A creature-effects studio performs an animatronic animal by radio. One puppeteer must work both of its arms at once, live, by posing a small pair of arms by hand. We need that two-arm puppeteering controller: a bench-top input device whose joints follow the puppet's and send their angles to the transmitter. One is built a year, to order, and it goes straight to rehearsal, so it must be repairable with hand tools.

Each arm needs six movements and a three-position switch. The paws must be able to meet in front. The right paw returns upward when released; the left may rest down. Centre and travel of every channel are set from outside with a screwdriver. Use is indoors, dry, for hours a day. The bench may be drilled.

The transmitter takes plain voltages through a 37-way D-sub lead and supplies 5 V.

The maker is a small effects workshop with machine tools, sheet metal, welding, printing, moulding, woodwork, paint and electronics benches. Castings, grinding, gears, springs and circuit boards can be bought in.

| Need | Target or limit |
|---|---|
| Arm swing | 75° back, 120° forward |
| Arm lift | from within 10° of vertical to 90° |
| Upper-arm turn | 60° inward; outward 60° left, 120° right |
| Elbow | straight to 105° |
| Wrist roll; paw | 70° each way; 50° in all |
| Shoulder to end of grip | 250 to 320 mm |
| Push at each hand, any direction | 10 N |
| Force to move a hanging arm, at the grip | 2 N at most |
| Arm let go | no hard knock |
| Life | 3 million strokes an axis |
| Base on the bench | 330 x 310 mm at most |
| Mass | 4.5 kg at most |
| Current | 100 mA at most |
| Tug on the transmitter's lead | 50 N |
| Cost to build | 15,000 euros at most |

The designer's answer:

**What a puppeteer's hand does to the arm**

1. *Reach and load.* I set the upper arm at 125 mm, elbow to wrist at 115 mm and the grip's end 46 mm further: 286 mm. At a stop, 10 N there gives 2.86 N m. The worst tilt comes with the arm straight out sideways and pushed backward. The swing bush's middle lies 33 mm inboard of the shoulder's centre, so it sees 10 N x 319 mm = 3.2 N m.

2. *Shoulders 280 mm apart.* With 4° of lift, each elbow is 149 mm from the middle. A square elbow turned 70° inward brings the grip's end in by 163.5 x sin 70° = 154 mm, so the grips' ends meet. The upper arms must be swung forward for this, so that the forearms clear the posts.

**Reading twelve angles**

3. *A potentiometer on each axis, driven one to one.* The transmitter wants voltages. Digital encoders would need a converter and software for a single unit. A conductive plastic track is rated for 5 million cycles. Its 300° covers the largest travel, 225° of swing.

4. *The sensor is not the bearing.* Its shaft is 3.17 mm thick, and 3.2 N m would bend it at about 1,000 MPa. Five joints an arm therefore get a hollow 8 mm spindle in a phosphor bronze bush, 11 mm long. Edge pressure is 3,190 / (8 x 10.7² / 6) = 21 MPa, against the 25 to 40 MPa usually allowed for slow, greased bronze. Ball bearings would remove drag that I want. The sensor hangs on its own shaft inside the spindle, and a collar with an O-ring only keeps its body from turning. The paw's load is small, so its lever sits directly on a sensor shaft held at both ends.

5. *Support on one side at each large joint, not a fork.* A fork needs two bores in line and traps the link. A single housing is bored in one line from behind, and the link goes on from the front. The price is an overhung spindle. Its 0.03 mm of play lets the grip rock by 0.03 / 10.7 x 319 = 0.9 mm at the swing joint alone.

**An arm braked as it falls**

6. *Friction, not counterweights.* A level arm puts an estimated 0.46 N m on its shoulder. A counterbalance would have to work about two crossed axes. Instead a disc spring presses a stainless washer on dry acetal: 140 N x 0.25 x 6.2 mm = 0.22 N m. The greased head and journal add about 0.09. At 286 mm that is about 1.1 N at the grip. From full lift the fall releases 0.46 x (cos 4° − cos 100°) = 0.54 J, and 0.3 N m over 96° absorbs 0.50 J. Twist, elbow and roll have 25 N wave washers, for about 0.04 N m.

**Stops, so that the sensors never are**

7. *Axis by axis.* No axis has a motor; the structure must bear the hand's push.

| Axis | Travel | Push at the stop | Taken by |
|---|---|---|---|
| Swing | −90 to 135° | 2.86 N m, 261 N | 4 mm pin |
| Lift | 4 to 100° | 2.86 N m, 409 N | polyurethane pad, then metal about 2° on |
| Twist | ±70°; right arm 135° outward | 1.61 N m, 116 N | 3 mm pin |
| Elbow | 0 to 120° | 1.61 N m, 200 N when straight | polyurethane bumper; the yoke's edge when bent |
| Roll | ±80° | 0.36 N m, 35 N | thumb paddle on the sleeve's skirt |
| Paw | 20° up, 40° down | 0.22 N m, 53 N | heels on the fork's floor |

Swing and twist pins stand in rings on a 19 mm boss. A set screw alone would have to hold 2.86 / 0.0095 = 301 N by friction, so a 3 mm round key takes the blow. Several keyways let one kind of ring for each of these two axes serve every position, including the right arm's wider one.

**A stand within the footprint**

8. *Plate 290 x 275 x 6 mm, aluminium.* In steel at that thickness it would weigh 3.8 kg instead of 1.3 and break the mass limit. Two hands pulling forward make 20 N at 312 mm, or 6.2 N m. A 3.4 kg unit weighs 33 N, so its centre would have to lie 187 mm behind the front edge, and as far ahead of the rear edge for a push backward. That makes 374 mm, and only 310 are allowed. Four countersunk corner holes therefore take screws into the bench.

9. *Posts 24 mm square, joined by a 12 mm bar.* A post bends about 0.05 mm at the shoulder under 10 N. Two dowels at each foot aim the shoulder's axis.

**Wiring, with room for trimmers**

10. *Box on the plate.* Electronics on the arms would add weight to the shoulders. Twenty-four trimmers, a centre and a travel for each axis, are to stand under the holes in the cover; they and their circuit aren't in the model yet. At 1 kΩ the centre trimmers draw 60 mA, the 5 kΩ sensors 12 and the lamp 10: about 80 mA.

11. *Seven three-core cables an arm*, outside the links in loop clips. Roll, paw and switch go to a nine-way circular plug. The other four enter by a grommet and end in a twelve-way plug under the board. The D-sub's jack posts enter an aluminium angle, 4 mm thick at the top, whose four side screws pass a 50 N tug to the chassis. Each bears 12.5 N upward and about 12 N across, as the plug stands 9.5 mm ahead of them. A level tug fore or aft at the hood's end, 92 mm above their middle, puts 50 / 4 + 50 x 92 / (2 x 20) = 128 N on the worst. The thin cover carries none of an upward tug.

**Making one without tooling**

The cost limit and a volume of one rule out moulds and castings.

- Posts, hands, fork, lever and all links but the elbow yokes: 6061-T6, milled or turned from stock. Mirrored pieces share a machining plan. Knuckle, paddle, fork and lever fit either arm unchanged.
- Stop rings and elbow yokes: 7075-T6, for thin walls round pins and bushes.
- Spindles, bushes and collars: ten of each, alike, turned in one run.
- Friction washers: stainless 420, parted off and ground flat.
- Thrust rings and grip pads: acetal, machined from stock.
- Box: 1 mm 5052 sheet, laser cut, folded and painted; it needs straight bends and holes clear of them.
- Bought: sensors, toggles, springs, shims, O-rings, pads, dowels, screws, connectors, clips and the lead.

**Assembly and service**

1. Press the dowels into the plate; fit chassis, board and cover.
2. Join the posts by the crossbar, lower them on their dowels and screw them from below.
3. Press in the bushes; fit keys, stop rings, pads and bumpers.
4. Build each arm outward from its shoulder block. Sleeve and hand are joined aside first, because the roll sensor enters from the sleeve's top; then the sleeve goes on the forearm. At each large joint: thrust ring, spindle, collar, spring, link, end screw, and the sensor last.
5. Keep grease off the shoulders' friction faces. Check for 1.0 to 1.4 N at the grip.
6. Screw the arms to the posts, clip the cables with slack for every joint, lift cover and board to plug in the cables from the grommets, refit them and trim.

Once the shaft's set screw is loosened, the lift sensor comes straight out of the knuckle. The elbow sensor comes out of the yoke in the same way, but the arm must first be moved clear of the post. For the swing sensor the arm must first come off its post, for the twist sensor the tag strip out of its window, and for the roll sensor the toggle switch and the sleeve off the forearm. A new sensor's three leads must be soldered.

**Check against the brief**

- Swing 90° and 135°; lift 4 to 100°; twist 70° inward, outward 70° left and 135° right; elbow 0 to 120°; roll 80° each way; paw 60°: met. Cable slack at the limits is to be tested.
- Paws meet: met at the grips' ends, which can pass the middle by about 4 mm a side.
- Reach 286 mm: met.
- 10 N at each hand: bush pressure, 21 MPa against at least 25, is acceptable; the stops are to be tested. Standing loose, the unit misses this, as it tips at an estimated 8 N in all. It must be screwed down.
- Grip force, about 1.1 N: to be tested.
- No hard knock: to be tested. The forearm has little drag and drops on its bumper; that blow must be worked out, and the elbow given a stronger spring if it is hard.
- Life: the rating of 5 million cycles covers the ten sensors that bear no load. The bushes, the rubber band, the cables, the dry acetal and the paw sensors, which also guide their levers, are to be tested.
- Base 290 x 275 mm: met.
- Mass, estimated at 3.4 kg: to be weighed.
- Current, about 80 mA: to be tested.
- Lead tug: to be tested, once the screws' and plug's hold against a level pull is worked out.
- Right paw's return by a rubber band, and a switch on each arm: provided.
- Outside trimming: open until the trimmers and their circuit are drawn.
- Repair with hand tools: met for the sensors, with a soldering iron. With the joint stripped, a bolt, nut and tube should draw a worn bush out to the rear and a new one in; this is to be tried.
- Cost: not costed; it must be, before anything is ordered. Shared pieces, stock material and bought sensors serve it.
- Weak spot: with an arm forced inward on its metal stop, the elbow sensor's leads pass an estimated 2 mm from the post. They must be tied back.

design.py (build123d, millimetres) builds the pieces and their assembly, and ends with product, the parts list, where each made piece names the folder of its shop programs. Its other words: bodies: what moves as one, the first standing still; joins: how the copies of a body hold; joints: a tree, each at 0 in the pose drawn; stops: copies that meet at the end of a range; springs: their two ends; cables: drawn only; order: each copy with the way it comes from, and how far; show: about six seconds of the product at work; carries: the load of its use; yearly: how many are made in a year; spec: the ratings, loads, sizes and flows of such a product; drives: what moves each axis; tools: tool points with their payload. Part 1 of 3:

FILE: design.py
"""Two-arm puppeteering controller: twelve hand-moved axes, each read by a potentiometer.

Handed pieces are drawn for the right arm, with +x outboard and -y forward; side = -1 mirrors them.
"""
from collections import namedtuple
from math import acos, asin, cos, degrees, hypot, isclose, pi, radians, sin, tan

from build123d import *


LEFT, RIGHT = SIDES = (-1, 1)
SIDE_NAME = {LEFT: "Left", RIGHT: "Right"}
LEAD_IN = 0.3  # chamfer at the mouths of bores and the ends of spigots

# Axes, in degrees from the hanging arm: forward, outward, inward, bent, inward, lever down
AXES = ("swing", "lift", "twist", "elbow", "roll", "paw")
SPINDLE_AXES = AXES[:5]
RANGE = {"swing": (-90, 135), "lift": (4, 100), "twist": (-70, 70), "elbow": (0, 120), "roll": (-80, 80), "paw": (-20, 40)}
RANGES = {LEFT: RANGE, RIGHT: {**RANGE, "twist": (-135, 70)}}  # the right arm's front stop ring is set wider
POSE = {LEFT: dict(zip(AXES, (-3, 4, 0, 7, 2, 40))), RIGHT: dict(zip(AXES, (-3, 4, 8, 0, 18, -20)))}

# Frame
PLATE_W, PLATE_D, PLATE_T, PLATE_R = 290, 275, 6, 3
PLATE_FRONT = -70  # from the plane of the posts
CORNER_X, CORNER_INSET = 132, 11  # countersunk holes, to screw the plate flat on a bench
DECK = PLATE_T
POST, POST_X = 24, 89
POST_TONGUE = 6
POST_SCREW_Y, POST_DOWEL_X, POST_DOWEL_D, POST_DOWEL_L = 6.5, 7.5, 4, 12  # the dowels aim the shoulder's axis
SHOULDER_X, SHOULDER_H = 140, 306
POST_H = SHOULDER_H + POST / 2
BAR_D, BAR_H = 12, 242.5
BAR_L = 2 * POST_X - POST
BAR_SPIGOT_D, BAR_SPIGOT_L, BAR_SOCKET_L = 8, 3, 3.5
POST_CLIPS = {"post top inner": (-1.5, 270), "post top outer": (-1.5, 257), "post low outer": (-3, 93), "post low inner": (6, 47)}

# Potentiometer: mounting face on z = 0, shaft along +z, lugs toward +x
POT, POT_DEPTH = 12.7, 9
POT_BUSH_D, POT_BUSH_L = 6.35, 6.35  # 1/4-32 UNEF x 1/4 in
POT_TAB_Y, POT_TAB_W, POT_TAB_T, POT_TAB_H = 6, 1.6, 0.7, 1.4  # two locating tabs
POT_SHAFT_D, POT_SHAFT_LONG, POT_SHAFT_SHORT = 3.17, 25.4, 15.9  # 1/8 in, 1 in and 5/8 in long
POT_ROTOR_D, POT_ROTOR = 8, (-6, -3)  # it keeps the shaft in the case
POT_FLAT, POT_FLAT_L = 0.8, 6.35  # the long shaft's flat faces away from the lugs at mid-travel
LUG_X, LUG_PITCH, LUG_ROOT, LUG_END = 7.4, 2.54, -3, -8
SHRINK_D, SHRINK_END = 2.1, -9.5  # a heat-shrink sleeve covers each soldered lug

# The five large joints, measured along the axis from the housing's rear face
POT_AT, COLLAR_SCREW_AT, SEAT_START, LINK_AT = -1.5, 3, 7.1, 20
SHAFT_SCREW_AT, LOCK_SCREW_AT, SPINDLE_END, END_SCREW_AT = 22.5, 28.2, 29.7, 31.7
LEG_T, BOSS_END, NOSE_D = 15, 17.2, 13.4  # the yoke's leg reaches the end of a boss by a nose
REAR_BORE, FLANGE_ROOM, FLANGE_ROOM_L = 11.6, 13.4, 3
BUSH_D, BUSH_PRESS, BUSH_L, BUSH_FLANGE_D, BUSH_FLANGE_T = 10, 0.03, 11, 11.4, 1  # solid bronze, greased, in an H7 seat
BUSH_CLOSES = 0.02  # its bore is reamed this much over, and closes to size as it is pressed in
BUSH_AT = SEAT_START - BUSH_FLANGE_T
BUSH_END = BUSH_AT + BUSH_L
SPINDLE_HOLE, SPINDLE_PLAY, SPINDLE_BORE, SPINDLE_RELIEF = 8, 0.03, 3.2, 3.5
SPINDLE_D = SPINDLE_HOLE - SPINDLE_PLAY
SPINDLE_BORE_END = POT_AT + POT_SHAFT_LONG + 0.4
SPINDLE_HEAD_D, SPINDLE_HEAD_T, SPINDLE_FLAT, SPINDLE_FLAT_AT, SPINDLE_FLAT_R = 11, 1, 3.3, 17.7, 0.5
END_SCREW_L, END_SCREW_ROOM = 6, 6.2  # the end screw draws the link home on the spindle's end, which sets the spring's height
LINK_SCREW, SCREW_PASS, SHAFT_SCREW_L, LOCK_SCREW_L = 2.5, 2.9, 8, 5
SPOT_FACE_D, SPOT_FACE_DEPTH = 3.4, 2.2  # a square start for the drill, where the shaft's set screw enters a round link off its middle

# The sensor hangs on its shaft. Its collar only keeps it from turning, and is turned to set the zero
COLLAR_PLAY, COLLAR_L, COLLAR_BORE, COLLAR_SCREW_L = 0.05, 4.6, 6.8, 3
COLLAR_FLANGE_D, COLLAR_FLANGE_T, COLLAR_SLOT, COLLAR_SLOT_FLOOR = 13, 1.2, 1.8, 0.1
O_RING_BORE, O_RING_CORD, O_RING_SEAT_D, O_RING_SEAT = 6, 1.5, 8.8, 2.1  # squeezed 18% round the sensor's bush, it takes up the tabs' play
O_RING_LEAD_L, O_RING_LEAD_ANGLE = 2, 20  # lead-in to ISO 3601-2, its edges rounded by tumbling; it ends past the slot, whose edges stay clear of the ring

# Drag: a spring between link and thrust ring, in a recess of the ring
DISC_AXES, WAVE_AXES = SPINDLE_AXES[:2], SPINDLE_AXES[2:]
DISC_D, DISC_BORE, DISC_T, DISC_H = 16, 8.2, 0.4, 0.6  # 0.9 high when free; its 140 N give about 0.3 N m against a level arm's 0.46
FRICTION_T, FRICTION_PLAY, FRICTION_RELIEF_D = 1, 0.05, 2  # the washer under the disc spring is keyed on the spindle's flat, and rubs dry on the ring
FRICTION_FLAT = SPINDLE_FLAT + FRICTION_PLAY
FRICTION_FLAT_W = SPINDLE_HOLE * sin(acos(2 * FRICTION_FLAT / SPINDLE_HOLE))
WAVE_D, WAVE_BORE, WAVE_T, WAVE_H = 14, 8.2, 0.15, 0.6  # 1.08 high when free; its 25 N give about 0.04 N m
SHIM_T = 0.5  # one on each side of the wave washer
DRAG_AT = LINK_AT - DISC_H - FRICTION_T
THRUST_GAP, THRUST_BORE, RECESS_PLAY = 0.2, 8.2, 0.3
ThrustRing = namedtuple("ThrustRing", "d start spring_d")
THIN_RING, THICK_RING, WRIST_RING = ThrustRing(25, BOSS_END, DISC_D), ThrustRing(20, LEG_T + 0.1, WAVE_D), ThrustRing(17.5, BUSH_END, WAVE_D)
THRUST_AXES = {"Thin thrust ring": ("swing", "lift", "twist"), "Thick thrust ring": ("elbow",), "Wrist thrust ring": ("roll",)}

# Stops of swing and twist: two rings on a boss, each with a pin in its tab
BOSS_D, BOSS_PLAY, RING_GAP, TAB_GAP = 19, 0.05, 0.1, 0.4
KEY_D, KEY_L, KEY_ANGLE = 3, 8, 180  # a round key, half in the boss, takes the blow; the set screws only hold the rings along it
StopRing = namedtuple("StopRing", "d t tab_w tab_from tab_to pin_at pin_d pin_l screw screw_l screw_angle start link_t")
KNUCKLE_T, YOKE_T = 22, 19
SWING_RING = StopRing(26, 4.1, 7.5, -2.5, 6.6, 17, 4, 20, 2.5, 3, 140, 8.8, KNUCKLE_T)
TWIST_RING = StopRing(30, 3.6, 7, 0, 7.3, 17.7, 3, 18, 2, 5, 180, 8.9, YOKE_T)
STOP_RING = {"swing": SWING_RING, "twist": TWIST_RING}
PIN_SCREW_L = 2  # locks the pin in a twist ring's tab
DOWEL_OVER, DOWEL_PRESS, DOWEL_SLIP = 0.008, 0.01, 0.03  # an m6 pin is this much over size; its hole is reamed under, or over
BLEND = 2  # inside corners of the small profiled pieces

# Shoulder block and knuckle
KNUCKLE_HUB, KNUCKLE_END, KNUCKLE_BEVEL = 24.5, 9, 13
CROWN_R, CROWN_RUN = 10, 22  # the arm's top, between two flats that land on the knuckle's pads
LIFT_PAD_D, LIFT_PAD_T, LIFT_PAD_Z, LIFT_PAD_PROUD = 6, 3, 7, 0.4  # two degrees on, metal backs the pad up
KNUCKLE_BAR = CROWN_R + LIFT_PAD_PROUD
RING_RELIEF_AT, RING_RELIEF_D = (-10, -8.4), 6  # room for the thrust ring in the knuckle's corner
SWING_POT_X = KNUCKLE_HUB + LINK_AT
BLOCK_BACK = POST_X - POST / 2 + POST_TONGUE - (SHOULDER_X - SWING_POT_X)
BLOCK_WINDOW = 13.2
BLOCK_SCREWS = [(a, b) for a in (-7, 7) for b in (-8.8, 8.8)]

# Upper arm
UPPER_L, UPPER_D, LINK_FLAT = 125, 23, 7
LEG_OUT = LINK_FLAT + LINK_AT
LEG_IN, KNUCKLE_LEG_IN = LEG_OUT - LEG_T, LEG_OUT - BOSS_END
WINDOW_W, WINDOW_TOP, WINDOW_END, WINDOW_FLOOR, WINDOW_R = 15.5, 40, 77.5, 7, 2.7
STRIP_W, STRIP_L, STRIP_T, STRIP_SCREWS = 13, 19, 2.5, (50, 59)
TAG_X, TAG_PITCH, TAG_H = 4.5, 6, 3
TAG_ROWS = (1, -1, 0)  # ways of the red, white and black lead, counted up from the middle one
OIL_HOLE_D, OIL_HOLE_AT = 3, 6.8  # in the left arm only; it opens at the spindle's head

# Elbow yoke
YOKE_END, YOKE_BEVEL, YOKE_FOOT = 9, 15, 10.4
YOKE_TOP = UPPER_L - WINDOW_END - LINK_AT
YOKE_UNDER, ELBOW_AHEAD = 13.6, 2.5  # with these the forearm meets the yoke's edge at full bend

# Forearm and sleeve, down from the elbow
FOREARM_D, SLEEVE_D, SLEEVE_BORE, SEAM, WRIST = 21.5, 22, 18, 46, 115
SLEEVE_WALL = (SLEEVE_D - SLEEVE_BORE) / 2
FOREARM_FLAT_END = SEAM + 0.5
BUMPER_D, BUMPER_H, BUMPER_ROOM = 10, 8, 11
BUMPER_BACK, BUMPER_PROUD = 4, 1.5  # it meets solid yoke 8 behind the elbow's axis, and gives 0.6 under the hand's push
FOREARM_TOP, FOREARM_LEDGE = YOKE_UNDER - BUMPER_PROUD, YOKE_UNDER - BUMPER_H
SPIGOT_L, SPIGOT_PLAY, SLEEVE_SCREWS = 13, 0.04, (49.5, 55.5)
TOGGLE_Z, TOGGLE_FACE, TOGGLE_NOTCH, TOGGLE_OPENING = 69, 3.5, 7, 8
TOGGLE_BUSH, TOGGLE_PIVOT, TOGGLE_THROW, TOGGLE_SCREW_L = 4.8, 4.5, 12, 6
TONGUE_T, TONGUE_FOOT, TONGUE_END = 6, 74, 81.5  # carries the toggle switch; its foot takes a clip's screw
SLEEVE_END, SKIRT_END, SKIRT_BORE = 108, 120.5, 19
SKIRT_ROOT, SKIRT_ROOT_BORE = 112, 13  # thick enough for a clip's thread
LEAD_WINDOW_W, LEAD_WINDOW_L, LEAD_WINDOW_Z = 10, 14, 84
ROLL_POT_Z = WRIST - LINK_AT

# Hand, down from the wrist
PADDLE_T, PADDLE_HUB, PADDLE_L, PADDLE_W = 6, 17, 36, 4
NECK_D, NECK_PLAY, NECK_PASS, PADDLE_SCREW_L = 11, 0.04, 2.6, 4
HAND_D, HAND_END, HAND_FLAT = 22, 30, 9.5
GRIP_D, GRIP_END, GRIP_FLAT, PAD_H = 16, 46, 1, 12
PEG_D, PEG_L, PEG_IN, PEG_Z = 4, 16, 6, 12
PEG_VENT = 2  # the peg bottoms on the floor of its hole
PAW_Z, FORK_FLOOR, FORK_BACK = 23, 6, 10
FORK_SEAT, FORK_SEAT_D = 7.8, 6  # sinks the head of the fork's screw
PAW_AHEAD = HAND_FLAT + FORK_BACK
FORK_W, FORK_SLOT, FORK_R = 17, 7, 5.5
HORN_R, FINGER_T, LEVER_W, LEVER_L, LEVER_HUB = 6.5, 4, 6, 22, 5
HEEL_AT, HEEL_R = 6.5, 1  # the lever's stops
CHEEK_HOLE, POT_TAB_HOLE, PAW_FLANGE_D, PAW_FLANGE_T = 6.4, 1.9, 8, 0.8
LEVER_RECESS_D, LEVER_RECESS = 6.8, 1  # the ends of the sensor's bush and the paw bush enter the lever and centre it
LEVER_SCREW_L, CHEEK_SCREW_L, NYLON_TIP = 3, 4, 0.75
HORN_HOOK = (-2, 16)
LEVER_HOOK = (-15, -2.5)
BAND_X, BAND_W, BAND_T, HOOK_L, HOOK_IN = 11, 3.5, 1, 16, 5

# Junction box, from the middle of its lower front edge
BOX_W, BOX_H, SHEET, BEND_R, COVER_PLAY = 72, 45, 1, 1, 0.3
BOX_D = 85
COVER_W = BOX_W - 2 * (SHEET + COVER_PLAY)
COVER_FOOT, COVER_TOE, COVER_SCREW_HOLE = 1.8, 1.2, 3.8  # the front stands on the floor, its corners notched for the bends
ANGLE_W, ANGLE_FRONT, ANGLE_BACK, ANGLE_FOOT = 69.9, 56.5, 82.5, 4  # the socket angle takes the plug's pull to the chassis
ANGLE_TOP_T, ANGLE_LEG_T = 4, 6
ANGLE_TOP = BOX_H - SHEET
COVER_SCREWS = [(ANGLE_BACK - ANGLE_LEG_T / 2, z) for z in (9, 29)]
COVER_STUDS, STUD_L = [(side * 29, 60) for side in SIDES], 8  # flush under the paint, ahead of the D-sub's opening
TRIM_X, TRIM_FIRST, TRIM_PITCH, TRIM_HOLE = (16.2, 31.2), 6.5, 8.9, 4.6
TRIMMERS = [(side * x, TRIM_FIRST + row * TRIM_PITCH) for side in SIDES for row in range(len(AXES)) for x in TRIM_X]
LAMP_Y, LAMP_HOLE = 51, 6
CIRCULAR_AT = (21, 17)
CIRCULAR_HOLE, CIRCULAR_SQUARE, CIRCULAR_FLANGE, CIRCULAR_THREAD, CIRCULAR_PITCH = 21.3, 21.4, 28.6, 15.875, 1.058  # CPC shell size 11, 5/8-24 UNEF
CIRCULAR_SCREWS = [(a * CIRCULAR_SQUARE / 2, b * CIRCULAR_SQUARE / 2) for a in SIDES for b in SIDES]
PLUG_END, PLUG_CLAMP, PLUG_EAR, PLUG_CONTACTS = 56, 51.5, 9.5, 30
GROMMET_AT, GROMMET_HOLE, GROMMET_BORE = (49, 13.5), 14, 10  # it grips the four jackets
GROMMET_D, GROMMET_FLANGE_T, GROMMET_GROOVE = 18, 2, 1.5
DSUB_Y, DSUB_SCREWS, DSUB_FLANGE, UNC4 = 70, 63.5, (69.3, 12.5), 2.85  # D-sub shell size C, 4-40 UNC
DSUB_REAR, DSUB_CUT = (58.7, 10.7), (60.1, 11.4)  # to the sharp corners; rounded, the standard's 57.7 rear shell and 59.1 opening
DEE_ANGLE, DEE_R = 80, 2.5
DSUB_RISE, HOOD_W, HOOD_T, HOOD_SHOULDER, HOOD_H, HOOD_TAIL, LEAD_D = 7, 70, 16, 29.5, 44.5, 59, 9.5
HOOD_WINGS, HOOD_CORE = [(HOOD_W / 2, 0), (HOOD_W / 2, HOOD_SHOULDER)], [(26.5, 0), (26.5, 17.5), (18.5, HOOD_H)]  # halves of the outlines
HOOD_LABEL, HOOD_GRIP, HOOD_RIBS = [(19, 8), (19, 21)], [(17, 26), (13.5, 41)], [(15.7, 27), (12.7, 40)]
HOOD_WING_T, HOOD_PANEL, HOOD_RIB_PITCH = 13, 0.6, 2
SPACER_H, SPACERS = 32, [(side * 21.7, y) for side in SIDES for y in (6.5, 59.5)]
BOARD_W, BOARD_FRONT, BOARD_BACK, BOARD_T = 68.4, 2, 63.5, 1.6
BOARD_Z = SHEET + SPACER_H
HEADER_H, HEADER_AT = 8, {9: (8.5, 13, 90), 12: (8.5, 38, 90), 16: (0, 60, 0)}  # keyed headers under the board, by their ways: x, y, angle

# Cables and loop clips
CABLE_D, WIRE_D = 4.4, 1.3
CLIP_W, CLIP_T, CLIP_SPACER = 9.5, 1, 3
Clip = namedtuple("Clip", "d cables reach")  # d: the round size as sold, less than the girth of its cables
SMALL_CLIP, TWIN_CLIP, MIDDLE_CLIP, LONG_CLIP, LARGE_CLIP = Clip(4, 1, 8), Clip(7, 2, 10), Clip(8, 3, 10), Clip(8, 3, 13), Clip(9.5, 4, 10.5)
CLIP_NAMES = {SMALL_CLIP: "Small clip", TWIN_CLIP: "Twin clip", MIDDLE_CLIP: "Middle clip", LONG_CLIP: "Long clip", LARGE_CLIP: "Large clip"}
TIE_W, TIE_T, TIE_HEAD = 2.4, 1, (3.6, 4.5)
CLIP_TIE_AT, CLIP_TIE_RISE, CLIP_TIE_BITE = 7.2, 0.8, 0.3  # from the clip's middle, off its seat, and into the jackets
BUNDLE_TIE = 11.3  # drawn tight into the five jackets

X, Y, Z = Vector(1, 0, 0), Vector(0, 1, 0), Vector(0, 0, 1)
ON_BASE, UNDER_BASE = (Align.CENTER, Align.CENTER, Align.MIN), (Align.CENTER, Align.CENTER, Align.MAX)


def polar(r, angle):
    return r * cos(radians(angle)), r * sin(radians(angle))


def sided(vector, side):
    x, y, z = vector
    return Vector(side * x, y, z)


# ---------------------------------------------------------------- drilled holes
PITCH = {2: 0.4, 2.5: 0.45, UNC4: 0.635, 3: 0.5, 4: 0.7, 5: 0.8}
CLEARANCE = {2: 2.4, 2.5: 2.9, 3: 3.4, 4: 4.5, 5: 5.5}
SUNK_HEAD = 2.24  # ISO 10642 head, in diameters
Drilled = namedtuple("Drilled", "at along d depth tap tap_depth sink ream", defaults=(0, 0, 0, 0))  # depth: to the drill's point
DRILL_POINT = 0.3  # its length, in diameters


def tapped(at, along, size, depth):
    return Drilled(Vector(at), Vector(along).normalized(), 2.3 if size == UNC4 else size - PITCH[size], depth + 3.5 * PITCH[size], size, depth)


def radial(centre, outward, radius, size=3, bore=SPINDLE_HOLE):
    """A set screw's hole, from the surface at that radius into a bore."""
    outward = Vector(outward).normalized()
    return tapped(Vector(centre) + outward * radius, -outward, size, radius - bore / 2 + 3 * PITCH[size])


def through(at, along, size, length, sink=0):
    return Drilled(Vector(at), Vector(along).normalized(), CLEARANCE[size], length + 0.6 * size, sink=sink)


def dowel_hole(at, along, d, depth):
    return Drilled(Vector(at), Vector(along), round(d - 0.1, 1), depth + d / 2, sink=d + 2 * LEAD_IN, ream=d)


def on_side(holes, side):
    return [h._replace(at=sided(h.at, side), along=sided(h.along, side)) for h in holes]


def stop_seats(side, axis):
    """For the lower and the upper limit: the angle of the ring's pin, and whether the ring is the outer one."""
    (low, high), ring = RANGES[side][axis], STOP_RING[axis]
    beside = degrees(asin((ring.link_t + ring.pin_d) / 2 / ring.pin_at))
    outer = not (axis == "twist" and side == RIGHT)
    return [(low - beside, outer), (high + beside, not outer)]


def ring_keyways(axis):
    """Where the boss's key lies in a ring, from its pin, for every seat on both arms."""
    seats = [(angle, side * (-1 if outer else 1) if axis == "twist" else 1) for side in SIDES for angle, outer in stop_seats(side, axis)]
    return [polar(BOSS_D / 2, angle) for angle in sorted({round(sense * (KEY_ANGLE - angle) % 360, 3) for angle, sense in seats})]


LINK_SCREWS = (SHAFT_SCREW_AT - LINK_AT, LOCK_SCREW_AT - LINK_AT)
WRIST_SCREW_WAY, PADDLE_SCREW_WAY = NECK_SCREW_WAYS = Vector(polar(1, 225)), Vector(polar(1, 135))
KNUCKLE_SCREW_WAY, KNUCKLE_SPARE_WAY = (Vector(0, *polar(1, a)) for a in (30, -30))  # each arm uses the upper pair, clear of the stop pins
YOKE_SCREW_WAY = Vector(polar(1, 95))  # the key passes beside the rear stop pin
CLIP_THREAD, SLEEVE_CLIP_Z = 7, 78
CLIP_HOLES = {
    **{name: tapped((x, -POST / 2, z), Y, 3, CLIP_THREAD) for name, (x, z) in POST_CLIPS.items()},
    "knuckle": tapped((KNUCKLE_BEVEL / 2 - KNUCKLE_HUB, KNUCKLE_BEVEL / 2 - LEG_OUT, 0), X + Y, 3, CLIP_THREAD),
    "upper arm": tapped((-2.5, -LINK_FLAT, -32), Y, 3, CLIP_THREAD),
    "yoke": tapped((-17.5, -YOKE_T / 2, -7.6), Y, 3, CLIP_THREAD),
    "forearm": tapped((FOREARM_D / 2, 0, -38), -X, 3, CLIP_THREAD),
    "sleeve": through((-SLEEVE_D / 2, 0, -SLEEVE_CLIP_Z), X, 3, SLEEVE_WALL),
    "skirt": radial((0, 0, -109.6), X, SLEEVE_D / 2, bore=SKIRT_ROOT_BORE),
    "hand": radial((0, 0, -13), X, HAND_D / 2, bore=END_SCREW_ROOM),
}
CORNERS = [(side * CORNER_X, y) for side in SIDES for y in (PLATE_FRONT + CORNER_INSET, PLATE_FRONT + PLATE_D - CORNER_INSET)]
POST_DOWELS = [(side * POST_X + way * POST_DOWEL_X, 0) for side in SIDES for way in SIDES]
POST_SCREWS = [(side * POST_X, way * POST_SCREW_Y) for side in SIDES for way in SIDES]
PLATE_HOLES = [
    *(through((x, y, PLATE_T), -Z, 4, PLATE_T, 4 * SUNK_HEAD) for x, y in CORNERS),
    *(through((x, y, 0), Z, 5, PLATE_T, 5 * SUNK_HEAD) for x, y in POST_SCREWS),
    *(dowel_hole((x, y, PLATE_T), -Z, POST_DOWEL_D - DOWEL_PRESS, PLATE_T + 1) for x, y in POST_DOWELS),
    *(tapped((x, PLATE_FRONT + y, PLATE_T), -Z, 3, PLATE_T + 1.5) for x, y in SPACERS),
]
POST_HOLES = [
    *(tapped((0, way * POST_SCREW_Y, 0), Z, 5, 16) for way in SIDES),
    *(dowel_hole((way * POST_DOWEL_X, 0, 0), Z, POST_DOWEL_D + DOWEL_SLIP, POST_DOWEL_L - PLATE_T + 1) for way in SIDES),
    through((POST / 2, 0, BAR_H), -X, 5, POST, 5 * SUNK_HEAD),
    *(through((-POST / 2, a, SHOULDER_H + b), X, 2.5, POST_TONGUE, 2.5 * SUNK_HEAD) for a, b in BLOCK_SCREWS),
    *(CLIP_HOLES[name] for name in POST_CLIPS),
]
BAR_HOLES = [tapped(-Z * BAR_SPIGOT_L, Z, 5, 16), tapped(Z * (BAR_L + BAR_SPIGOT_L), -Z, 5, 16)]
BLOCK_HOLES = [
    radial(Z * COLLAR_SCREW_AT, X, POST / 2, bore=REAR_BORE),
    *(tapped((a, b, BLOCK_BACK), Z, 2.5, 7) for a, b in BLOCK_SCREWS),
]
KNUCKLE_HOLES = [
    radial(Y * (COLLAR_SCREW_AT - LEG_OUT), X, KNUCKLE_END, bore=REAR_BORE),
    *(radial(X * (depth - KNUCKLE_HUB), out, KNUCKLE_T / 2, LINK_SCREW) for depth in LINK_SCREWS for out in (KNUCKLE_SCREW_WAY, KNUCKLE_SPARE_WAY)),
    CLIP_HOLES["knuckle"],
]
UPPER_SHAFT_HOLE = radial(Y * (LINK_SCREWS[0] - LINK_FLAT), X, UPPER_D / 2 - SPOT_FACE_DEPTH, LINK_SCREW)
UPPER_HOLES = [
    radial(-Z * (WINDOW_END + COLLAR_SCREW_AT), -Y, UPPER_D / 2, bore=REAR_BORE),
    UPPER_SHAFT_HOLE,
    radial(Y * (LINK_SCREWS[1] - LINK_FLAT), X, UPPER_D / 2, LINK_SCREW),
    *(tapped((0, UPPER_D / 2, -z), -Y, 2, 6) for z in STRIP_SCREWS),
    CLIP_HOLES["upper arm"],
]
YOKE_HOLES = [
    radial((COLLAR_SCREW_AT - LEG_OUT, -ELBOW_AHEAD, 0), Y, YOKE_T / 2 + ELBOW_AHEAD, bore=REAR_BORE),
    *(radial(Z * (YOKE_TOP - depth), YOKE_SCREW_WAY, YOKE_T / 2 + 0.3, LINK_SCREW) for depth in LINK_SCREWS),
    CLIP_HOLES["yoke"],
]
FOREARM_SHAFT_HOLE = radial((LINK_SCREWS[0] - LINK_FLAT, -ELBOW_AHEAD, 0), Y, FOREARM_D / 2 + ELBOW_AHEAD - SPOT_FACE_DEPTH, LINK_SCREW)
FOREARM_HOLES = [
    FOREARM_SHAFT_HOLE,
    radial((LINK_SCREWS[1] - LINK_FLAT, -ELBOW_AHEAD, 0), Y, FOREARM_D / 2 + ELBOW_AHEAD, LINK_SCREW),
    *(tapped((0, SLEEVE_BORE / 2, -z), -Y, 3, 7) for z in SLEEVE_SCREWS),
    radial((TOGGLE_FACE - TONGUE_T / 2, 0, -TOGGLE_Z), Y, SLEEVE_BORE / 2, bore=TOGGLE_BUSH),
    tapped((-SLEEVE_BORE / 2, 0, -SLEEVE_CLIP_Z), X, 3, CLIP_THREAD),
    CLIP_HOLES["forearm"],
]
SLEEVE_HOLES = [
    radial(-Z * (ROLL_POT_Z + COLLAR_SCREW_AT), Y, SLEEVE_D / 2, bore=REAR_BORE),
    *(through((0, SLEEVE_D / 2, -z), -Y, 3, SLEEVE_WALL) for z in SLEEVE_SCREWS),
    through((TOGGLE_FACE - TONGUE_T / 2, SLEEVE_D / 2, -TOGGLE_Z), -Y, 3, SLEEVE_WALL),
    CLIP_HOLES["sleeve"],
]
PAD_Z = GRIP_END - PAD_H / 2
HAND_HOLES = [
    *(through(out * (NECK_D / 2) - Z * LINK_SCREWS[0], -out, LINK_SCREW, 2)._replace(d=NECK_PASS) for out in NECK_SCREW_WAYS),
    radial(-Z * LINK_SCREWS[1], WRIST_SCREW_WAY, HAND_D / 2, LINK_SCREW),
    radial(-Z * PAW_Z, -Y, HAND_FLAT, bore=END_SCREW_ROOM),
    radial(-Z * PAD_Z, X, GRIP_D / 2, bore=END_SCREW_ROOM),
]
UPPER_HOLES_OF = {LEFT: [*UPPER_HOLES, Drilled(Vector(0, -UPPER_D / 2, -WINDOW_END - OIL_HOLE_AT), Y, OIL_HOLE_D, 9)], RIGHT: UPPER_HOLES}
SLEEVE_HOLES_OF = {LEFT: [*SLEEVE_HOLES, CLIP_HOLES["skirt"]], RIGHT: SLEEVE_HOLES}
HAND_HOLES_OF = {LEFT: HAND_HOLES, RIGHT: [*HAND_HOLES, CLIP_HOLES["hand"], Drilled(Vector(-HAND_D / 2, 0, -PEG_Z), X, PEG_VENT, HAND_D / 2)]}
PADDLE_HOLES = [radial(Z * (PADDLE_T / 2 - LINK_SCREWS[0]), out, PADDLE_HUB / 2, LINK_SCREW, NECK_D) for out in NECK_SCREW_WAYS]
PAD_SCREW_SUNK = 0.7
PAD_HOLES = [through((-GRIP_D / 2, 0, 0), X, 3, GRIP_D / 2, 3 * SUNK_HEAD + 2 * PAD_SCREW_SUNK)]
CHEEK_X = (FORK_W + FORK_SLOT) / 4
FORK_HOLES = [
    through(Y * FORK_SEAT, Y, 3, FORK_BACK - FORK_SEAT),
    *(radial(X * (side * CHEEK_X), -Z, FORK_R, bore=CHEEK_HOLE) for side in SIDES),
    *(Drilled(Vector(side * FORK_W / 2, POT_TAB_Y, 0), X * -side, POT_TAB_HOLE, 2.5) for side in SIDES),
]
LEVER_SCREW_WAY = Vector(0, *polar(1, 120))
LEVER_HOLES = [radial((0, 0, 0), LEVER_SCREW_WAY, LEVER_HUB, 2, SPINDLE_BORE)]
CHASSIS_SIDE_HOLES = [
    (CIRCULAR_AT, CIRCULAR_HOLE), (GROMMET_AT, GROMMET_HOLE),
    *(((CIRCULAR_AT[0] + a, CIRCULAR_AT[1] + b), CLEARANCE[3]) for a, b in CIRCULAR_SCREWS),
    *((at, COVER_SCREW_HOLE) for at in COVER_SCREWS),
]
JACK_POSTS = [(side * DSUB_SCREWS / 2, DSUB_Y) for side in SIDES]
COVER_TOP_HOLES = [((0, LAMP_Y), LAMP_HOLE), *((at, TRIM_HOLE) for at in TRIMMERS), *((at, 3.1) for at in JACK_POSTS), *((at, 3) for at in COVER_STUDS)]
ANGLE_HOLES = [
    *(tapped((side * ANGLE_W / 2, *at), X * -side, 3, 7) for side in SIDES for at in COVER_SCREWS),
    *(tapped((*at, ANGLE_TOP), -Z, UNC4, ANGLE_TOP_T + 1.5) for at in JACK_POSTS),
    *(through((*at, ANGLE_TOP), -Z, 3, ANGLE_TOP_T) for at in COVER_STUDS),
]


def hook_hole(hook):
    return tapped((LEVER_W / 2, *hook), -X, 2, LEVER_W + 1)


def ring_holes(axis):
    ring = STOP_RING[axis]
    holes = [radial(Z * (ring.t / 2), polar(1, ring.screw_angle), ring.d / 2, ring.screw, BOSS_D)]
    if axis == "twist":
        holes.append(radial((ring.pin_at, 0, ring.tab_to / 2), X, ring.tab_w / 2, 2, ring.pin_d))
    return holes


# ---------------------------------------------------------------- features
def turned(profile, plane=Plane.XY, mode=Mode.ADD):
    """Revolves (diameter, height) corners about the plane's normal."""
    with BuildSketch(Plane(plane.origin, plane.x_dir, -plane.y_dir), mode=Mode.PRIVATE) as section:
        Polygon(*[(d / 2, z) for d, z in profile], align=None)
    revolve(section.sketch, Axis(plane.origin, plane.z_dir), mode=mode)


def drill(holes):
    for h in holes:
        wide = h.tap or h.ream or h.d
        mouth = [(h.sink, 0), (wide, (h.sink - wide) / 2)] if h.sink else [(wide, 0)]
        thread = [(h.tap, h.tap_depth), (h.d, h.tap_depth)] if h.tap else []
        profile = [(0, -0.1), (mouth[0][0], -0.1), *mouth, *thread, (h.ream or h.d, h.depth - DRILL_POINT * h.d), (0, h.depth)]
        turned(profile, Plane(h.at, z_dir=h.along), Mode.SUBTRACT)


def spot_face(hole):
    with Locations(Plane(hole.at, z_dir=-hole.along)):
        Cylinder(SPOT_FACE_D / 2, SPOT_FACE_DEPTH, align=ON_BASE, mode=Mode.SUBTRACT)


def reamed(at, along, d, depth):
    """A close hole with a lead-in."""
    mouth = d + 2 * LEAD_IN
    turned([(0, -0.1), (mouth, -0.1), (mouth, 0), (d, LEAD_IN), (d, depth), (0, depth)], Plane(at, z_dir=along), Mode.SUBTRACT)


def joint_bore(at, along, end):
    """From the rear, in one line: the collar's bore, and the bush's seat behind a shoulder."""
    profile = [(0, 0), (REAR_BORE + 2 * LEAD_IN, 0), (REAR_BORE, LEAD_IN), (REAR_BORE, SEAT_START),
               (BUSH_D + 2 * LEAD_IN, SEAT_START), (BUSH_D, SEAT_START + LEAD_IN), (BUSH_D, end), (0, end)]
    turned(profile, Plane(at, z_dir=along), Mode.SUBTRACT)


def link_bore(at, along, length):
    """The blind H7 seat of the spindle's end, and the end screw's hole and counterbore from the far side."""
    floor, seat = SPINDLE_END - LINK_AT, END_SCREW_AT - LINK_AT
    reamed(at, along, SPINDLE_HOLE, floor)
    turned([(0, 0), (CLEARANCE[3], 0), (CLEARANCE[3], seat), (END_SCREW_ROOM, seat), (END_SCREW_ROOM, length), (0, length)], Plane(at, z_dir=along), Mode.SUBTRACT)


def boss_keyway(at, along):
    with Locations(Plane(at, z_dir=along)):
        Cylinder(KEY_D / 2, BOSS_END, align=ON_BASE, mode=Mode.SUBTRACT)


def block(x, y, z, mode=Mode.ADD):
    """A box between two limits on each axis."""
    with Locations((sum(x) / 2, sum(y) / 2, sum(z) / 2)):
        Box(*(abs(b - a) for a, b in (x, y, z)), mode=mode)


def dee(width, depth, z0, z1, mode=Mode.ADD, y=0):
    """The D-sub's section, between two heights."""
    with BuildSketch(Plane((0, y, z0)), mode=Mode.PRIVATE) as section:
        Trapezoid(width, depth, DEE_ANGLE)
        fillet(section.vertices(), DEE_R)
    extrude(section.sketch, amount=z1 - z0, mode=mode)


def corners_at(sketch, radius):
    return [v for v in sketch.vertices() if abs(hypot(v.X, v.Y) - radius) < 0.01]


def handed(side):
    if side == LEFT:
        mirror(about=Plane.YZ, mode=Mode.REPLACE)


# ---------------------------------------------------------------- made pieces
def make_base_plate():
    with BuildPart() as plate:
        with BuildSketch():
            with Locations((0, PLATE_FRONT + PLATE_D / 2)):
                RectangleRounded(PLATE_W, PLATE_D, PLATE_R)
        extrude(amount=PLATE_T)
        drill(PLATE_HOLES)
    return plate.part


def make_post(side):
    with BuildPart() as post:
        Box(POST, POST, POST_H, align=ON_BASE)
        block((POST_TONGUE - POST / 2, POST), (-POST, POST), (POST_H - POST, POST_H), Mode.SUBTRACT)  # seat of the shoulder block
        reamed((-POST / 2, 0, BAR_H), X, BAR_SPIGOT_D, BAR_SOCKET_L)
        drill(POST_HOLES)
        handed(side)
    return post.part


def make_crossbar():
    with BuildPart() as bar:
        with Locations(-Z * BAR_SPIGOT_L):
            Cylinder((BAR_SPIGOT_D - SPIGOT_PLAY) / 2, BAR_L + 2 * BAR_SPIGOT_L, align=ON_BASE)
        chamfer(bar.edges().filter_by(GeomType.CIRCLE), LEAD_IN)
        Cylinder(BAR_D / 2, BAR_L, align=ON_BASE)
        drill(BAR_HOLES)
    return bar.part


def make_shoulder_block():
    with BuildPart() as housing:
        block((-POST / 2, POST / 2), (-POST / 2, POST / 2), (BLOCK_BACK, SWING_RING.start))
        Cylinder((BOSS_D - BOSS_PLAY) / 2, BOSS_END, align=ON_BASE)
        chamfer(housing.edges().sort_by(Axis.Z)[-1], LEAD_IN)
        Box(2 * POST, BLOCK_WINDOW, POST, align=UNDER_BASE, mode=Mode.SUBTRACT)
        joint_bore((0, 0, 0), Z, BOSS_END)
        boss_keyway((BOSS_D / 2, 0, SWING_RING.start), Z)
        drill(BLOCK_HOLES)
    return housing.part


def make_stop_ring(axis):
    ring = STOP_RING[axis]
    tab_t = ring.tab_to - ring.tab_from
    with BuildPart() as collar:
        with BuildSketch(Plane.XY.offset(ring.tab_from)) as outline:
            Circle(ring.d / 2)
            with Locations((ring.pin_at / 2, 0)):
                SlotCenterToCenter(ring.pin_at, ring.tab_w)
            fillet([v for v in corners_at(outline, ring.d / 2) if v.X > 0], BLEND)
            with Locations(*ring_keyways(axis)):
                Circle((KEY_D + DOWEL_SLIP) / 2, mode=Mode.SUBTRACT)
        extrude(amount=tab_t)
        with Locations(Z * ring.t, -Z * tab_t):  # the tab reaches past the ring, for a long grip on its pin
            Cylinder(ring.d / 2 + TAB_GAP, tab_t, align=ON_BASE, mode=Mode.SUBTRACT)
        reamed((0, 0, 0), Z, BOSS_D, ring.t)
        for z, along in ((ring.tab_from, Z), (ring.tab_to, -Z)):
            reamed((ring.pin_at, 0, z), along, ring.pin_d - DOWEL_PRESS, tab_t / 2)
        drill(ring_holes(axis))
    return collar.part


def make_thrust_ring(ring):
    top, floor, recess = LINK_AT - THRUST_GAP - ring.start, DRAG_AT - ring.start, ring.spring_d + RECESS_PLAY
    with BuildPart() as disc:
        turned([(THRUST_BORE, 0), (ring.d, 0), (ring.d, top), (recess, top), (recess, floor), (THRUST_BORE, floor)])
        if ring.start < BUSH_END:  # it sits on the yoke's nose, and covers it
            Cylinder((NOSE_D + THRUST_GAP) / 2, BOSS_END - ring.start, align=ON_BASE, mode=Mode.SUBTRACT)
    return disc.part


def make_spindle():
    head = BUSH_AT - SPINDLE_HEAD_T
    with BuildPart() as spindle:
        turned([(SPINDLE_RELIEF + 2 * LEAD_IN, head), (SPINDLE_HEAD_D, head), (SPINDLE_HEAD_D, BUSH_AT), (SPINDLE_D, BUSH_AT),
                (SPINDLE_D, SPINDLE_END - LEAD_IN), (SPINDLE_D - 2 * LEAD_IN, SPINDLE_END), (3, SPINDLE_END), (3, SPINDLE_BORE_END),
                (SPINDLE_BORE, SPINDLE_BORE_END), (SPINDLE_BORE, LINK_AT + 0.1), (SPINDLE_RELIEF, LINK_AT), (SPINDLE_RELIEF, head + LEAD_IN)])
        block((SPINDLE_FLAT, SPINDLE_HOLE), (-SPINDLE_HOLE, SPINDLE_HOLE), (SPINDLE_FLAT_AT, SPINDLE_END), Mode.SUBTRACT)  # clocks it in its link, and drives the friction washer
        fillet(spindle.edges().filter_by(Axis.Y).sort_by(Axis.Z)[0], SPINDLE_FLAT_R)
        with Locations(Plane(Z * SHAFT_SCREW_AT, z_dir=X)):  # lets a set screw through to the flat of the sensor's shaft
            Cylinder(SCREW_PASS / 2, SPINDLE_HOLE, align=ON_BASE, mode=Mode.SUBTRACT)
    return spindle.part


def make_friction_washer():
    with BuildPart() as washer:
        Cylinder(DISC_D / 2, FRICTION_T, align=ON_BASE)
        with BuildSketch():  # a D-hole, its corners relieved for the edges of the spindle's flat
            Circle(SPINDLE_HOLE / 2)
            split(bisect_by=Plane.YZ.offset(FRICTION_FLAT), keep=Keep.BOTTOM)
            with Locations((FRICTION_FLAT - FRICTION_RELIEF_D / 2, 0)):
                SlotCenterToCenter(FRICTION_FLAT_W, FRICTION_RELIEF_D, rotation=90)
        extrude(amount=FRICTION_T, mode=Mode.SUBTRACT)
    return washer.part


def make_bush():
    outside = BUSH_D + BUSH_PRESS
    with BuildPart() as bush:
        turned([(0, 0), (BUSH_FLANGE_D, 0), (BUSH_FLANGE_D, BUSH_FLANGE_T), (outside, BUSH_FLANGE_T),
                (outside, BUSH_L - LEAD_IN), (outside - 2 * LEAD_IN, BUSH_L), (0, BUSH_L)])
        reamed((0, 0, 0), Z, SPINDLE_HOLE, BUSH_L)
    return bush.part


def make_sensor_collar():
    outside, mouth = REAR_BORE - COLLAR_PLAY, O_RING_SEAT_D + 2 * O_RING_LEAD_L * tan(radians(O_RING_LEAD_ANGLE))
    with BuildPart() as collar:
        turned([(mouth, -COLLAR_FLANGE_T), (COLLAR_FLANGE_D, -COLLAR_FLANGE_T), (COLLAR_FLANGE_D, 0), (outside, 0), (outside, COLLAR_L - LEAD_IN),
                (outside - 2 * LEAD_IN, COLLAR_L), (COLLAR_BORE, COLLAR_L), (COLLAR_BORE, O_RING_SEAT), (O_RING_SEAT_D, O_RING_SEAT),
                (O_RING_SEAT_D, O_RING_LEAD_L - COLLAR_FLANGE_T)])
        with Locations(Z * COLLAR_SLOT_FLOOR):  # takes the sensor's two tabs
            Box(COLLAR_SLOT, 2 * COLLAR_FLANGE_D, COLLAR_L, align=UNDER_BASE, mode=Mode.SUBTRACT)
    return collar.part


def make_knuckle():
    with BuildPart() as knuckle:
        with BuildSketch():
            Polygon((-KNUCKLE_HUB, 0), (-KNUCKLE_HUB, KNUCKLE_BEVEL - LEG_OUT), (KNUCKLE_BEVEL - KNUCKLE_HUB, -LEG_OUT), (KNUCKLE_END, -LEG_OUT),
                    (KNUCKLE_END, -KNUCKLE_LEG_IN), (-KNUCKLE_BAR, -KNUCKLE_LEG_IN), (-KNUCKLE_BAR, 0), align=None)
        extrude(amount=KNUCKLE_T / 2, both=True)
        with BuildSketch(Plane.YZ.offset(-KNUCKLE_HUB)):  # the round back passes inside the stop pins
            Circle(KNUCKLE_T / 2)
        extrude(amount=KNUCKLE_HUB - KNUCKLE_BAR)
        with Locations(RING_RELIEF_AT):
            Hole(RING_RELIEF_D / 2)
        with BuildSketch(Plane.YZ.offset(-CROWN_R)):  # seats of the two pads
            with GridLocations(0, 2 * LIFT_PAD_Z, 1, 2):
                Circle(LIFT_PAD_D / 2)
        extrude(amount=-LIFT_PAD_T, mode=Mode.SUBTRACT)
        link_bore(-X * KNUCKLE_HUB, X, KNUCKLE_HUB - CROWN_R)
        joint_bore(-Y * LEG_OUT, Y, BOSS_END)
        drill(KNUCKLE_HOLES)
    return knuckle.part


def make_upper_arm(side):
    r, boss, (low, high) = UPPER_D / 2, BOSS_D - BOSS_PLAY, RANGE["lift"]
    shoulder, end = -WINDOW_END - TWIST_RING.start, -WINDOW_END - BOSS_END
    with BuildPart() as arm:
        turned([(0, r), (UPPER_D, r), (UPPER_D, shoulder), (boss, shoulder), (boss, end + LEAD_IN), (boss - 2 * LEAD_IN, end), (0, end)])
        with BuildSketch(Plane.XZ):
            with BuildLine():
                top = CenterArc((0, 0), CROWN_R, 180 - high, high - low)
                Polyline(top @ 1, top @ 1 + (top % 1) * CROWN_RUN, (-UPPER_D, UPPER_D), (UPPER_D, UPPER_D), top @ 0 - (top % 0) * r, top @ 0)
            make_face()
        extrude(amount=UPPER_D, both=True, mode=Mode.SUBTRACT)
        block((-r, r), (-UPPER_D, -LINK_FLAT), (-WINDOW_END, UPPER_D), Mode.SUBTRACT)
        with BuildSketch(Plane.XZ.offset(-WINDOW_FLOOR)):
            with Locations((0, -(WINDOW_TOP + WINDOW_END) / 2)):
                RectangleRounded(WINDOW_W, WINDOW_END - WINDOW_TOP, WINDOW_R)
        extrude(amount=UPPER_D, mode=Mode.SUBTRACT)
        with Locations(-Z * WINDOW_END):  # room for the collar's flange in the window's corners
            Cylinder(FLANGE_ROOM / 2, FLANGE_ROOM_L, align=ON_BASE, mode=Mode.SUBTRACT)
        link_bore(-Y * LINK_FLAT, Y, UPPER_D)
        joint_bore(-Z * WINDOW_END, -Z, BOSS_END)
        boss_keyway((BOSS_D / 2, 0, shoulder), -Z)
        spot_face(UPPER_SHAFT_HOLE)
        drill(UPPER_HOLES_OF[side])
        handed(side)
    return arm.part


def make_elbow_yoke(side):
    with BuildPart() as yoke:
        with BuildSketch(Plane.XZ):
            Polygon((YOKE_END, YOKE_TOP), (YOKE_BEVEL - LEG_OUT, YOKE_TOP), (-LEG_OUT, YOKE_TOP - YOKE_BEVEL), (-LEG_OUT, -YOKE_FOOT),
                    (-LEG_IN, -YOKE_FOOT), (-LEG_IN, YOKE_UNDER), (YOKE_END, YOKE_UNDER), align=None)
        extrude(amount=YOKE_T / 2, both=True)
        with Locations(Plane((-LEG_OUT, -ELBOW_AHEAD, 0), z_dir=X)):  # the nose backs the bush to its end
            Cylinder(NOSE_D / 2, BOSS_END, align=ON_BASE)
        link_bore(Z * YOKE_TOP, -Z, YOKE_TOP - YOKE_UNDER)
        joint_bore((-LEG_OUT, -ELBOW_AHEAD, 0), X, BOSS_END)
        drill(YOKE_HOLES)
        handed(side)
    return yoke.part

def make_forearm(side):
    spigot, wide = SLEEVE_BORE - SPIGOT_PLAY, (-FOREARM_D, FOREARM_D)
    with BuildPart() as forearm:
        turned([(0, FOREARM_TOP), (FOREARM_D, FOREARM_TOP), (FOREARM_D, -SEAM), (spigot, -SEAM),
                (spigot, LEAD_IN - TONGUE_END), (spigot - 2 * LEAD_IN, -TONGUE_END), (0, -TONGUE_END)])
        block((-FOREARM_D, -LINK_FLAT), wide, (-FOREARM_FLAT_END, FOREARM_D), Mode.SUBTRACT)
        block((TOGGLE_FACE, FOREARM_D), wide, (-TONGUE_END, -SEAM - SPIGOT_L), Mode.SUBTRACT)
        block((-FOREARM_D, TOGGLE_FACE - TONGUE_T), wide, (-TONGUE_FOOT, -SEAM - SPIGOT_L), Mode.SUBTRACT)
        with BuildSketch(Plane.YZ) as slope:  # the sloped front passes under the yoke
            Polygon((-FOREARM_D, FOREARM_LEDGE), (-6, FOREARM_LEDGE), (0, FOREARM_TOP), (-FOREARM_D, FOREARM_TOP), align=None)
            fillet(slope.vertices().group_by(Axis.Y)[0].sort_by(Axis.X)[-1], 3.5)
        extrude(amount=FOREARM_D, both=True, mode=Mode.SUBTRACT)
        with BuildSketch(Plane.XY.offset(FOREARM_LEDGE)):  # the bumper's pocket is open to the front
            SlotCenterPoint((0, -FOREARM_D / 2), (0, BUMPER_BACK), BUMPER_ROOM)
        extrude(amount=BUMPER_H, mode=Mode.SUBTRACT)
        link_bore((-LINK_FLAT, -ELBOW_AHEAD, 0), X, FOREARM_D)
        with Locations(Plane(-Z * TOGGLE_Z, z_dir=X)):
            Cylinder(TOGGLE_BUSH / 2 + 0.05, FOREARM_D, mode=Mode.SUBTRACT)
        spot_face(FOREARM_SHAFT_HOLE)
        drill(FOREARM_HOLES)
        handed(side)
    return forearm.part


def make_sleeve(side):
    swing = RANGE["roll"][1]
    apex = Vector(PADDLE_W / 2 / sin(radians(swing)), 0)
    with BuildPart() as sleeve:
        turned([(SLEEVE_BORE + 2 * LEAD_IN, -SEAM), (SLEEVE_D, -SEAM), (SLEEVE_D, -SKIRT_END), (SKIRT_BORE, -SKIRT_END), (SKIRT_BORE, -SKIRT_ROOT),
                (SKIRT_ROOT_BORE, -SKIRT_ROOT), (SKIRT_ROOT_BORE, -SLEEVE_END), (0, -SLEEVE_END), (0, -ROLL_POT_Z), (SLEEVE_BORE, -ROLL_POT_Z), (SLEEVE_BORE, -SEAM - LEAD_IN)])
        with BuildSketch(Plane.XY.offset(-SKIRT_END)):  # the skirt's two edges stop the paddle
            Polygon(apex, apex + Vector(polar(SLEEVE_D, 180 - swing)), (-2 * SLEEVE_D, 0), apex + Vector(polar(SLEEVE_D, 180 + swing)), align=None)
        extrude(amount=SKIRT_END - SLEEVE_END, mode=Mode.SUBTRACT)
        block((TOGGLE_FACE, SLEEVE_D), (-SLEEVE_D, SLEEVE_D), (-TOGGLE_Z - TOGGLE_NOTCH / 2, -TOGGLE_Z + TOGGLE_NOTCH / 2), Mode.SUBTRACT)
        with Locations(Plane(-Z * TOGGLE_Z, z_dir=-X)):
            Cylinder(TOGGLE_OPENING / 2, SLEEVE_D, align=ON_BASE, mode=Mode.SUBTRACT)
        with BuildSketch(Plane.XZ):
            with Locations((0, -LEAD_WINDOW_Z)):
                RectangleRounded(LEAD_WINDOW_W, LEAD_WINDOW_L, WINDOW_R)
        extrude(amount=-SLEEVE_D, mode=Mode.SUBTRACT)
        joint_bore(-Z * ROLL_POT_Z, -Z, SLEEVE_END - ROLL_POT_Z)
        drill(SLEEVE_HOLES_OF[side])
        handed(side)
    return sleeve.part


def make_hand(side):
    neck, wide = NECK_D - NECK_PLAY, (-HAND_D, HAND_D)
    with BuildPart() as hand:
        turned([(0, 0), (neck - 2 * LEAD_IN, 0), (neck, -LEAD_IN), (neck, -PADDLE_T), (HAND_D, -PADDLE_T), (HAND_D, -HAND_END),
                (GRIP_D, -HAND_END), (GRIP_D, -GRIP_END), (0, -GRIP_END)])
        block(wide, (-HAND_D, -HAND_FLAT), (-PAW_Z - FORK_R, 0), Mode.SUBTRACT)  # the ledge keeps the fork square
        block((-HAND_D, -GRIP_FLAT), wide, (-GRIP_END, PAD_H - GRIP_END), Mode.SUBTRACT)
        link_bore((0, 0, 0), -Z, GRIP_END)
        if side == RIGHT:
            reamed((-HAND_D / 2, 0, -PEG_Z), X, PEG_D - DOWEL_PRESS, PEG_IN)
        drill(HAND_HOLES_OF[side])
        handed(side)
    return hand.part


def make_paddle():
    half, knee = PADDLE_W / 2, PADDLE_L - 6
    with BuildPart() as paddle:
        with BuildSketch() as outline:
            Circle(PADDLE_HUB / 2)
            Polygon((0, half), (-knee, half), (-PADDLE_L, 0.6), (-PADDLE_L, -0.6), (-knee, -half), (0, -half), align=None)
            fillet([v for v in corners_at(outline, PADDLE_HUB / 2) if v.X < 0], 1.6)
            Circle(NECK_D / 2, mode=Mode.SUBTRACT)
        extrude(amount=PADDLE_T / 2, both=True)
        drill(PADDLE_HOLES)
    return paddle.part


def make_grip_pad():
    with BuildPart() as pad:
        Cylinder(GRIP_D / 2, PAD_H)
        block((-GRIP_FLAT, GRIP_D), (-GRIP_D, GRIP_D), (-PAD_H, PAD_H), Mode.SUBTRACT)
        drill(PAD_HOLES)
    return pad.part


def make_paw_fork():
    root = FORK_BACK - FINGER_T / 2
    with BuildPart() as fork:
        with BuildSketch(Plane.YZ):
            Circle(FORK_R)
            Rectangle(FORK_BACK, 2 * FORK_R, align=(Align.MIN, Align.CENTER))
        extrude(amount=FORK_W / 2, both=True)
        block((-FORK_SLOT / 2, FORK_SLOT / 2), (-FORK_BACK, FORK_FLOOR), (-FORK_BACK, FORK_BACK), Mode.SUBTRACT)
        with BuildSketch(Plane.YZ):  # the horn lies over the finger
            with BuildLine(mode=Mode.PRIVATE):
                bow = FilletPolyline((root, FORK_R - 1), (root, HORN_HOOK[1]), HORN_HOOK, radius=HORN_R)
            SlotArc(bow, FINGER_T)
        extrude(amount=LEVER_W / 2, both=True)
        for side in SIDES:
            reamed(X * (side * FORK_W / 2), X * -side, CHEEK_HOLE, FORK_W / 2)
        with Locations(Plane(Y * FORK_FLOOR, z_dir=Y)):
            Cylinder(FORK_SEAT_D / 2, FORK_SEAT - FORK_FLOOR, align=ON_BASE, mode=Mode.SUBTRACT)
        drill([*FORK_HOLES, hook_hole(HORN_HOOK)])
    return fork.part


def make_paw_lever():
    touch = degrees(acos((FORK_FLOOR - HEEL_R) / HEEL_AT))
    up, down = RANGE["paw"]
    with BuildPart() as lever:
        with BuildSketch(Plane.YZ) as outline:
            Circle(LEVER_HUB)
            with BuildLine(mode=Mode.PRIVATE):
                bow = ThreePointArc((-2.5, 0), LEVER_HOOK, (-LEVER_L, 0))
            SlotArc(bow, FINGER_T)
            for angle in (touch - up, -touch - down):
                with Locations(polar(HEEL_AT / 2, angle)):
                    SlotCenterToCenter(HEEL_AT, 2 * HEEL_R, rotation=angle)
            fillet([v for v in corners_at(outline, LEVER_HUB) if v.X < LEVER_HUB - 0.01], 1.6)
        extrude(amount=LEVER_W / 2, both=True)
        face, floor = LEVER_W / 2, LEVER_W / 2 - LEVER_RECESS
        half = [(0, face), (LEVER_RECESS_D + 2 * LEAD_IN, face), (LEVER_RECESS_D, face - LEAD_IN), (LEVER_RECESS_D, floor),
                (SPINDLE_BORE + 2 * LEAD_IN, floor), (SPINDLE_BORE, floor - LEAD_IN)]
        turned([*half, *((d, -x) for d, x in reversed(half))], Plane.YZ, Mode.SUBTRACT)
        drill([*LEVER_HOLES, hook_hole(LEVER_HOOK)])
    return lever.part


def make_paw_bush():
    """As wide as the sensor's bush, so that the two cheeks' set screws hold both in line."""
    with BuildPart() as bush:
        turned([(0, -PAW_FLANGE_T), (PAW_FLANGE_D, -PAW_FLANGE_T), (PAW_FLANGE_D, 0), (POT_BUSH_D, 0),
                (POT_BUSH_D, POT_BUSH_L - LEAD_IN), (POT_BUSH_D - 2 * LEAD_IN, POT_BUSH_L), (0, POT_BUSH_L)])
        reamed(Z * POT_BUSH_L, -Z, SPINDLE_BORE, POT_BUSH_L + PAW_FLANGE_T)
    return bush.part


def make_box_chassis():
    with BuildPart() as chassis:
        with BuildSketch(Plane.XZ):
            with Locations((0, BOX_H)):
                RectangleRounded(BOX_W, 2 * BOX_H, BEND_R + SHEET)
                RectangleRounded(BOX_W - 2 * SHEET, 2 * (BOX_H - SHEET), BEND_R, mode=Mode.SUBTRACT)
        extrude(amount=-BOX_D)
        with BuildSketch(Plane.YZ):
            with Locations((BOX_D / 2, 0)):
                RectangleRounded(BOX_D, 2 * BOX_H, BEND_R + SHEET)
            for (y, z), d in CHASSIS_SIDE_HOLES:
                with Locations((y, z)):
                    Circle(d / 2, mode=Mode.SUBTRACT)
        extrude(amount=BOX_W, both=True, mode=Mode.INTERSECT)
        with Locations(*SPACERS):
            Hole(CLEARANCE[3] / 2)
    return chassis.part


def make_box_cover():
    outer = BEND_R + SHEET
    with BuildPart() as cover:
        with BuildSketch(Plane.YZ):
            with Locations((BOX_D / 2, 0)):
                RectangleRounded(BOX_D, 2 * BOX_H, outer)
                RectangleRounded(BOX_D - 2 * SHEET, 2 * (BOX_H - SHEET), BEND_R, mode=Mode.SUBTRACT)
        extrude(amount=COVER_W / 2, both=True)
        split(bisect_by=Plane.XY.offset(COVER_FOOT))
        block((COVER_TOE - COVER_W / 2, COVER_W / 2 - COVER_TOE), (0, SHEET), (SHEET, COVER_FOOT))
        with BuildSketch(Plane.XY.offset(BOX_H)):
            for at, d in COVER_TOP_HOLES:
                with Locations(at):
                    Circle(d / 2)
        extrude(amount=-SHEET, mode=Mode.SUBTRACT)
        dee(*DSUB_CUT, ANGLE_TOP, BOX_H, Mode.SUBTRACT, DSUB_Y)
    return cover.part


def make_socket_angle():
    across = (-ANGLE_W / 2, ANGLE_W / 2)
    with BuildPart() as angle:
        block(across, (ANGLE_FRONT, ANGLE_BACK), (ANGLE_TOP - ANGLE_TOP_T, ANGLE_TOP))
        block(across, (ANGLE_BACK - ANGLE_LEG_T, ANGLE_BACK), (ANGLE_FOOT, ANGLE_TOP))
        dee(*DSUB_CUT, ANGLE_TOP - ANGLE_TOP_T, ANGLE_TOP, Mode.SUBTRACT, DSUB_Y)
        drill(ANGLE_HOLES)
    return angle.part


def make_trimmer_board():
    with BuildPart() as board:
        block((-BOARD_W / 2, BOARD_W / 2), (BOARD_FRONT, BOARD_BACK), (0, BOARD_T))
        with Locations(*SPACERS):
            Hole(3.2 / 2)
    return board.part


# ---------------------------------------------------------------- bought pieces
def hexagon(across, z0, z1, mode=Mode.ADD):
    with BuildSketch(Plane.XY.offset(z0), mode=Mode.PRIVATE) as section:
        RegularPolygon(across / 2, 6, major_radius=False)
    extrude(section.sketch, amount=z1 - z0, mode=mode)


def shank(d, length):
    return [(0, -length), (0.77 * d, -length), (d, 0.12 * d - length)]


def make_button_screw(d, length):
    with BuildPart() as screw:
        with BuildSketch(Plane.XZ):
            with BuildLine():
                rim = Polyline((0.39 * d, 0.55 * d), (0, 0.55 * d), *[(w / 2, z) for w, z in shank(d, length)], (d / 2, 0), (0.95 * d, 0), (0.95 * d, 0.08 * d))
                RadiusArc(rim @ 0, rim @ 1, 1.1 * d)
            make_face()
        revolve(axis=Axis.Z)
        hexagon(2 * d / 3, 0.2 * d, d, Mode.SUBTRACT)
    return screw.part


def make_sunk_screw(d, length):
    with BuildPart() as screw:
        turned([*shank(d, length), (d, (1 - SUNK_HEAD) * d / 2), (SUNK_HEAD * d, 0), (0, 0)])
        hexagon((d + 1) / 2, -0.4 * d, 0, Mode.SUBTRACT)
    return screw.part


def make_cap_screw(d, length):
    with BuildPart() as screw:
        turned([*shank(d, length), (d, 0), (1.9 * d, 0), (1.9 * d, 0.9 * d), (1.75 * d, d), (0, d)])
        hexagon(0.75 * d, 0.45 * d, d, Mode.SUBTRACT)
    return screw.part


def make_pan_screw(d, length, head):
    with BuildPart() as screw:
        turned([*shank(d, length), (d, 0), (head, 0), (head, 0.8 * d), (0, 0.8 * d)])
        fillet(screw.edges().sort_by(Axis.Z)[-1], 0.4 * d)
        with Locations(Pos(0, 0, 0.8 * d), Pos(0, 0, 0.8 * d) * Rot(Z=90)):
            Box(d, 0.25 * d, 0.9 * d, mode=Mode.SUBTRACT)
    return screw.part


def make_set_screw(d, length, tip=0):
    """Flat point, or a nylon tip that stands out that far."""
    with BuildPart() as screw:
        turned([*shank(d, length - tip), (d, 0), (0, 0)])
        if tip:
            Cylinder(d / 4, length, align=UNDER_BASE)
        hexagon({2: 0.9, 2.5: 1.3, 3: 1.5}[d], -min(length / 3, 0.8 * d), 0, Mode.SUBTRACT)
    return screw.part
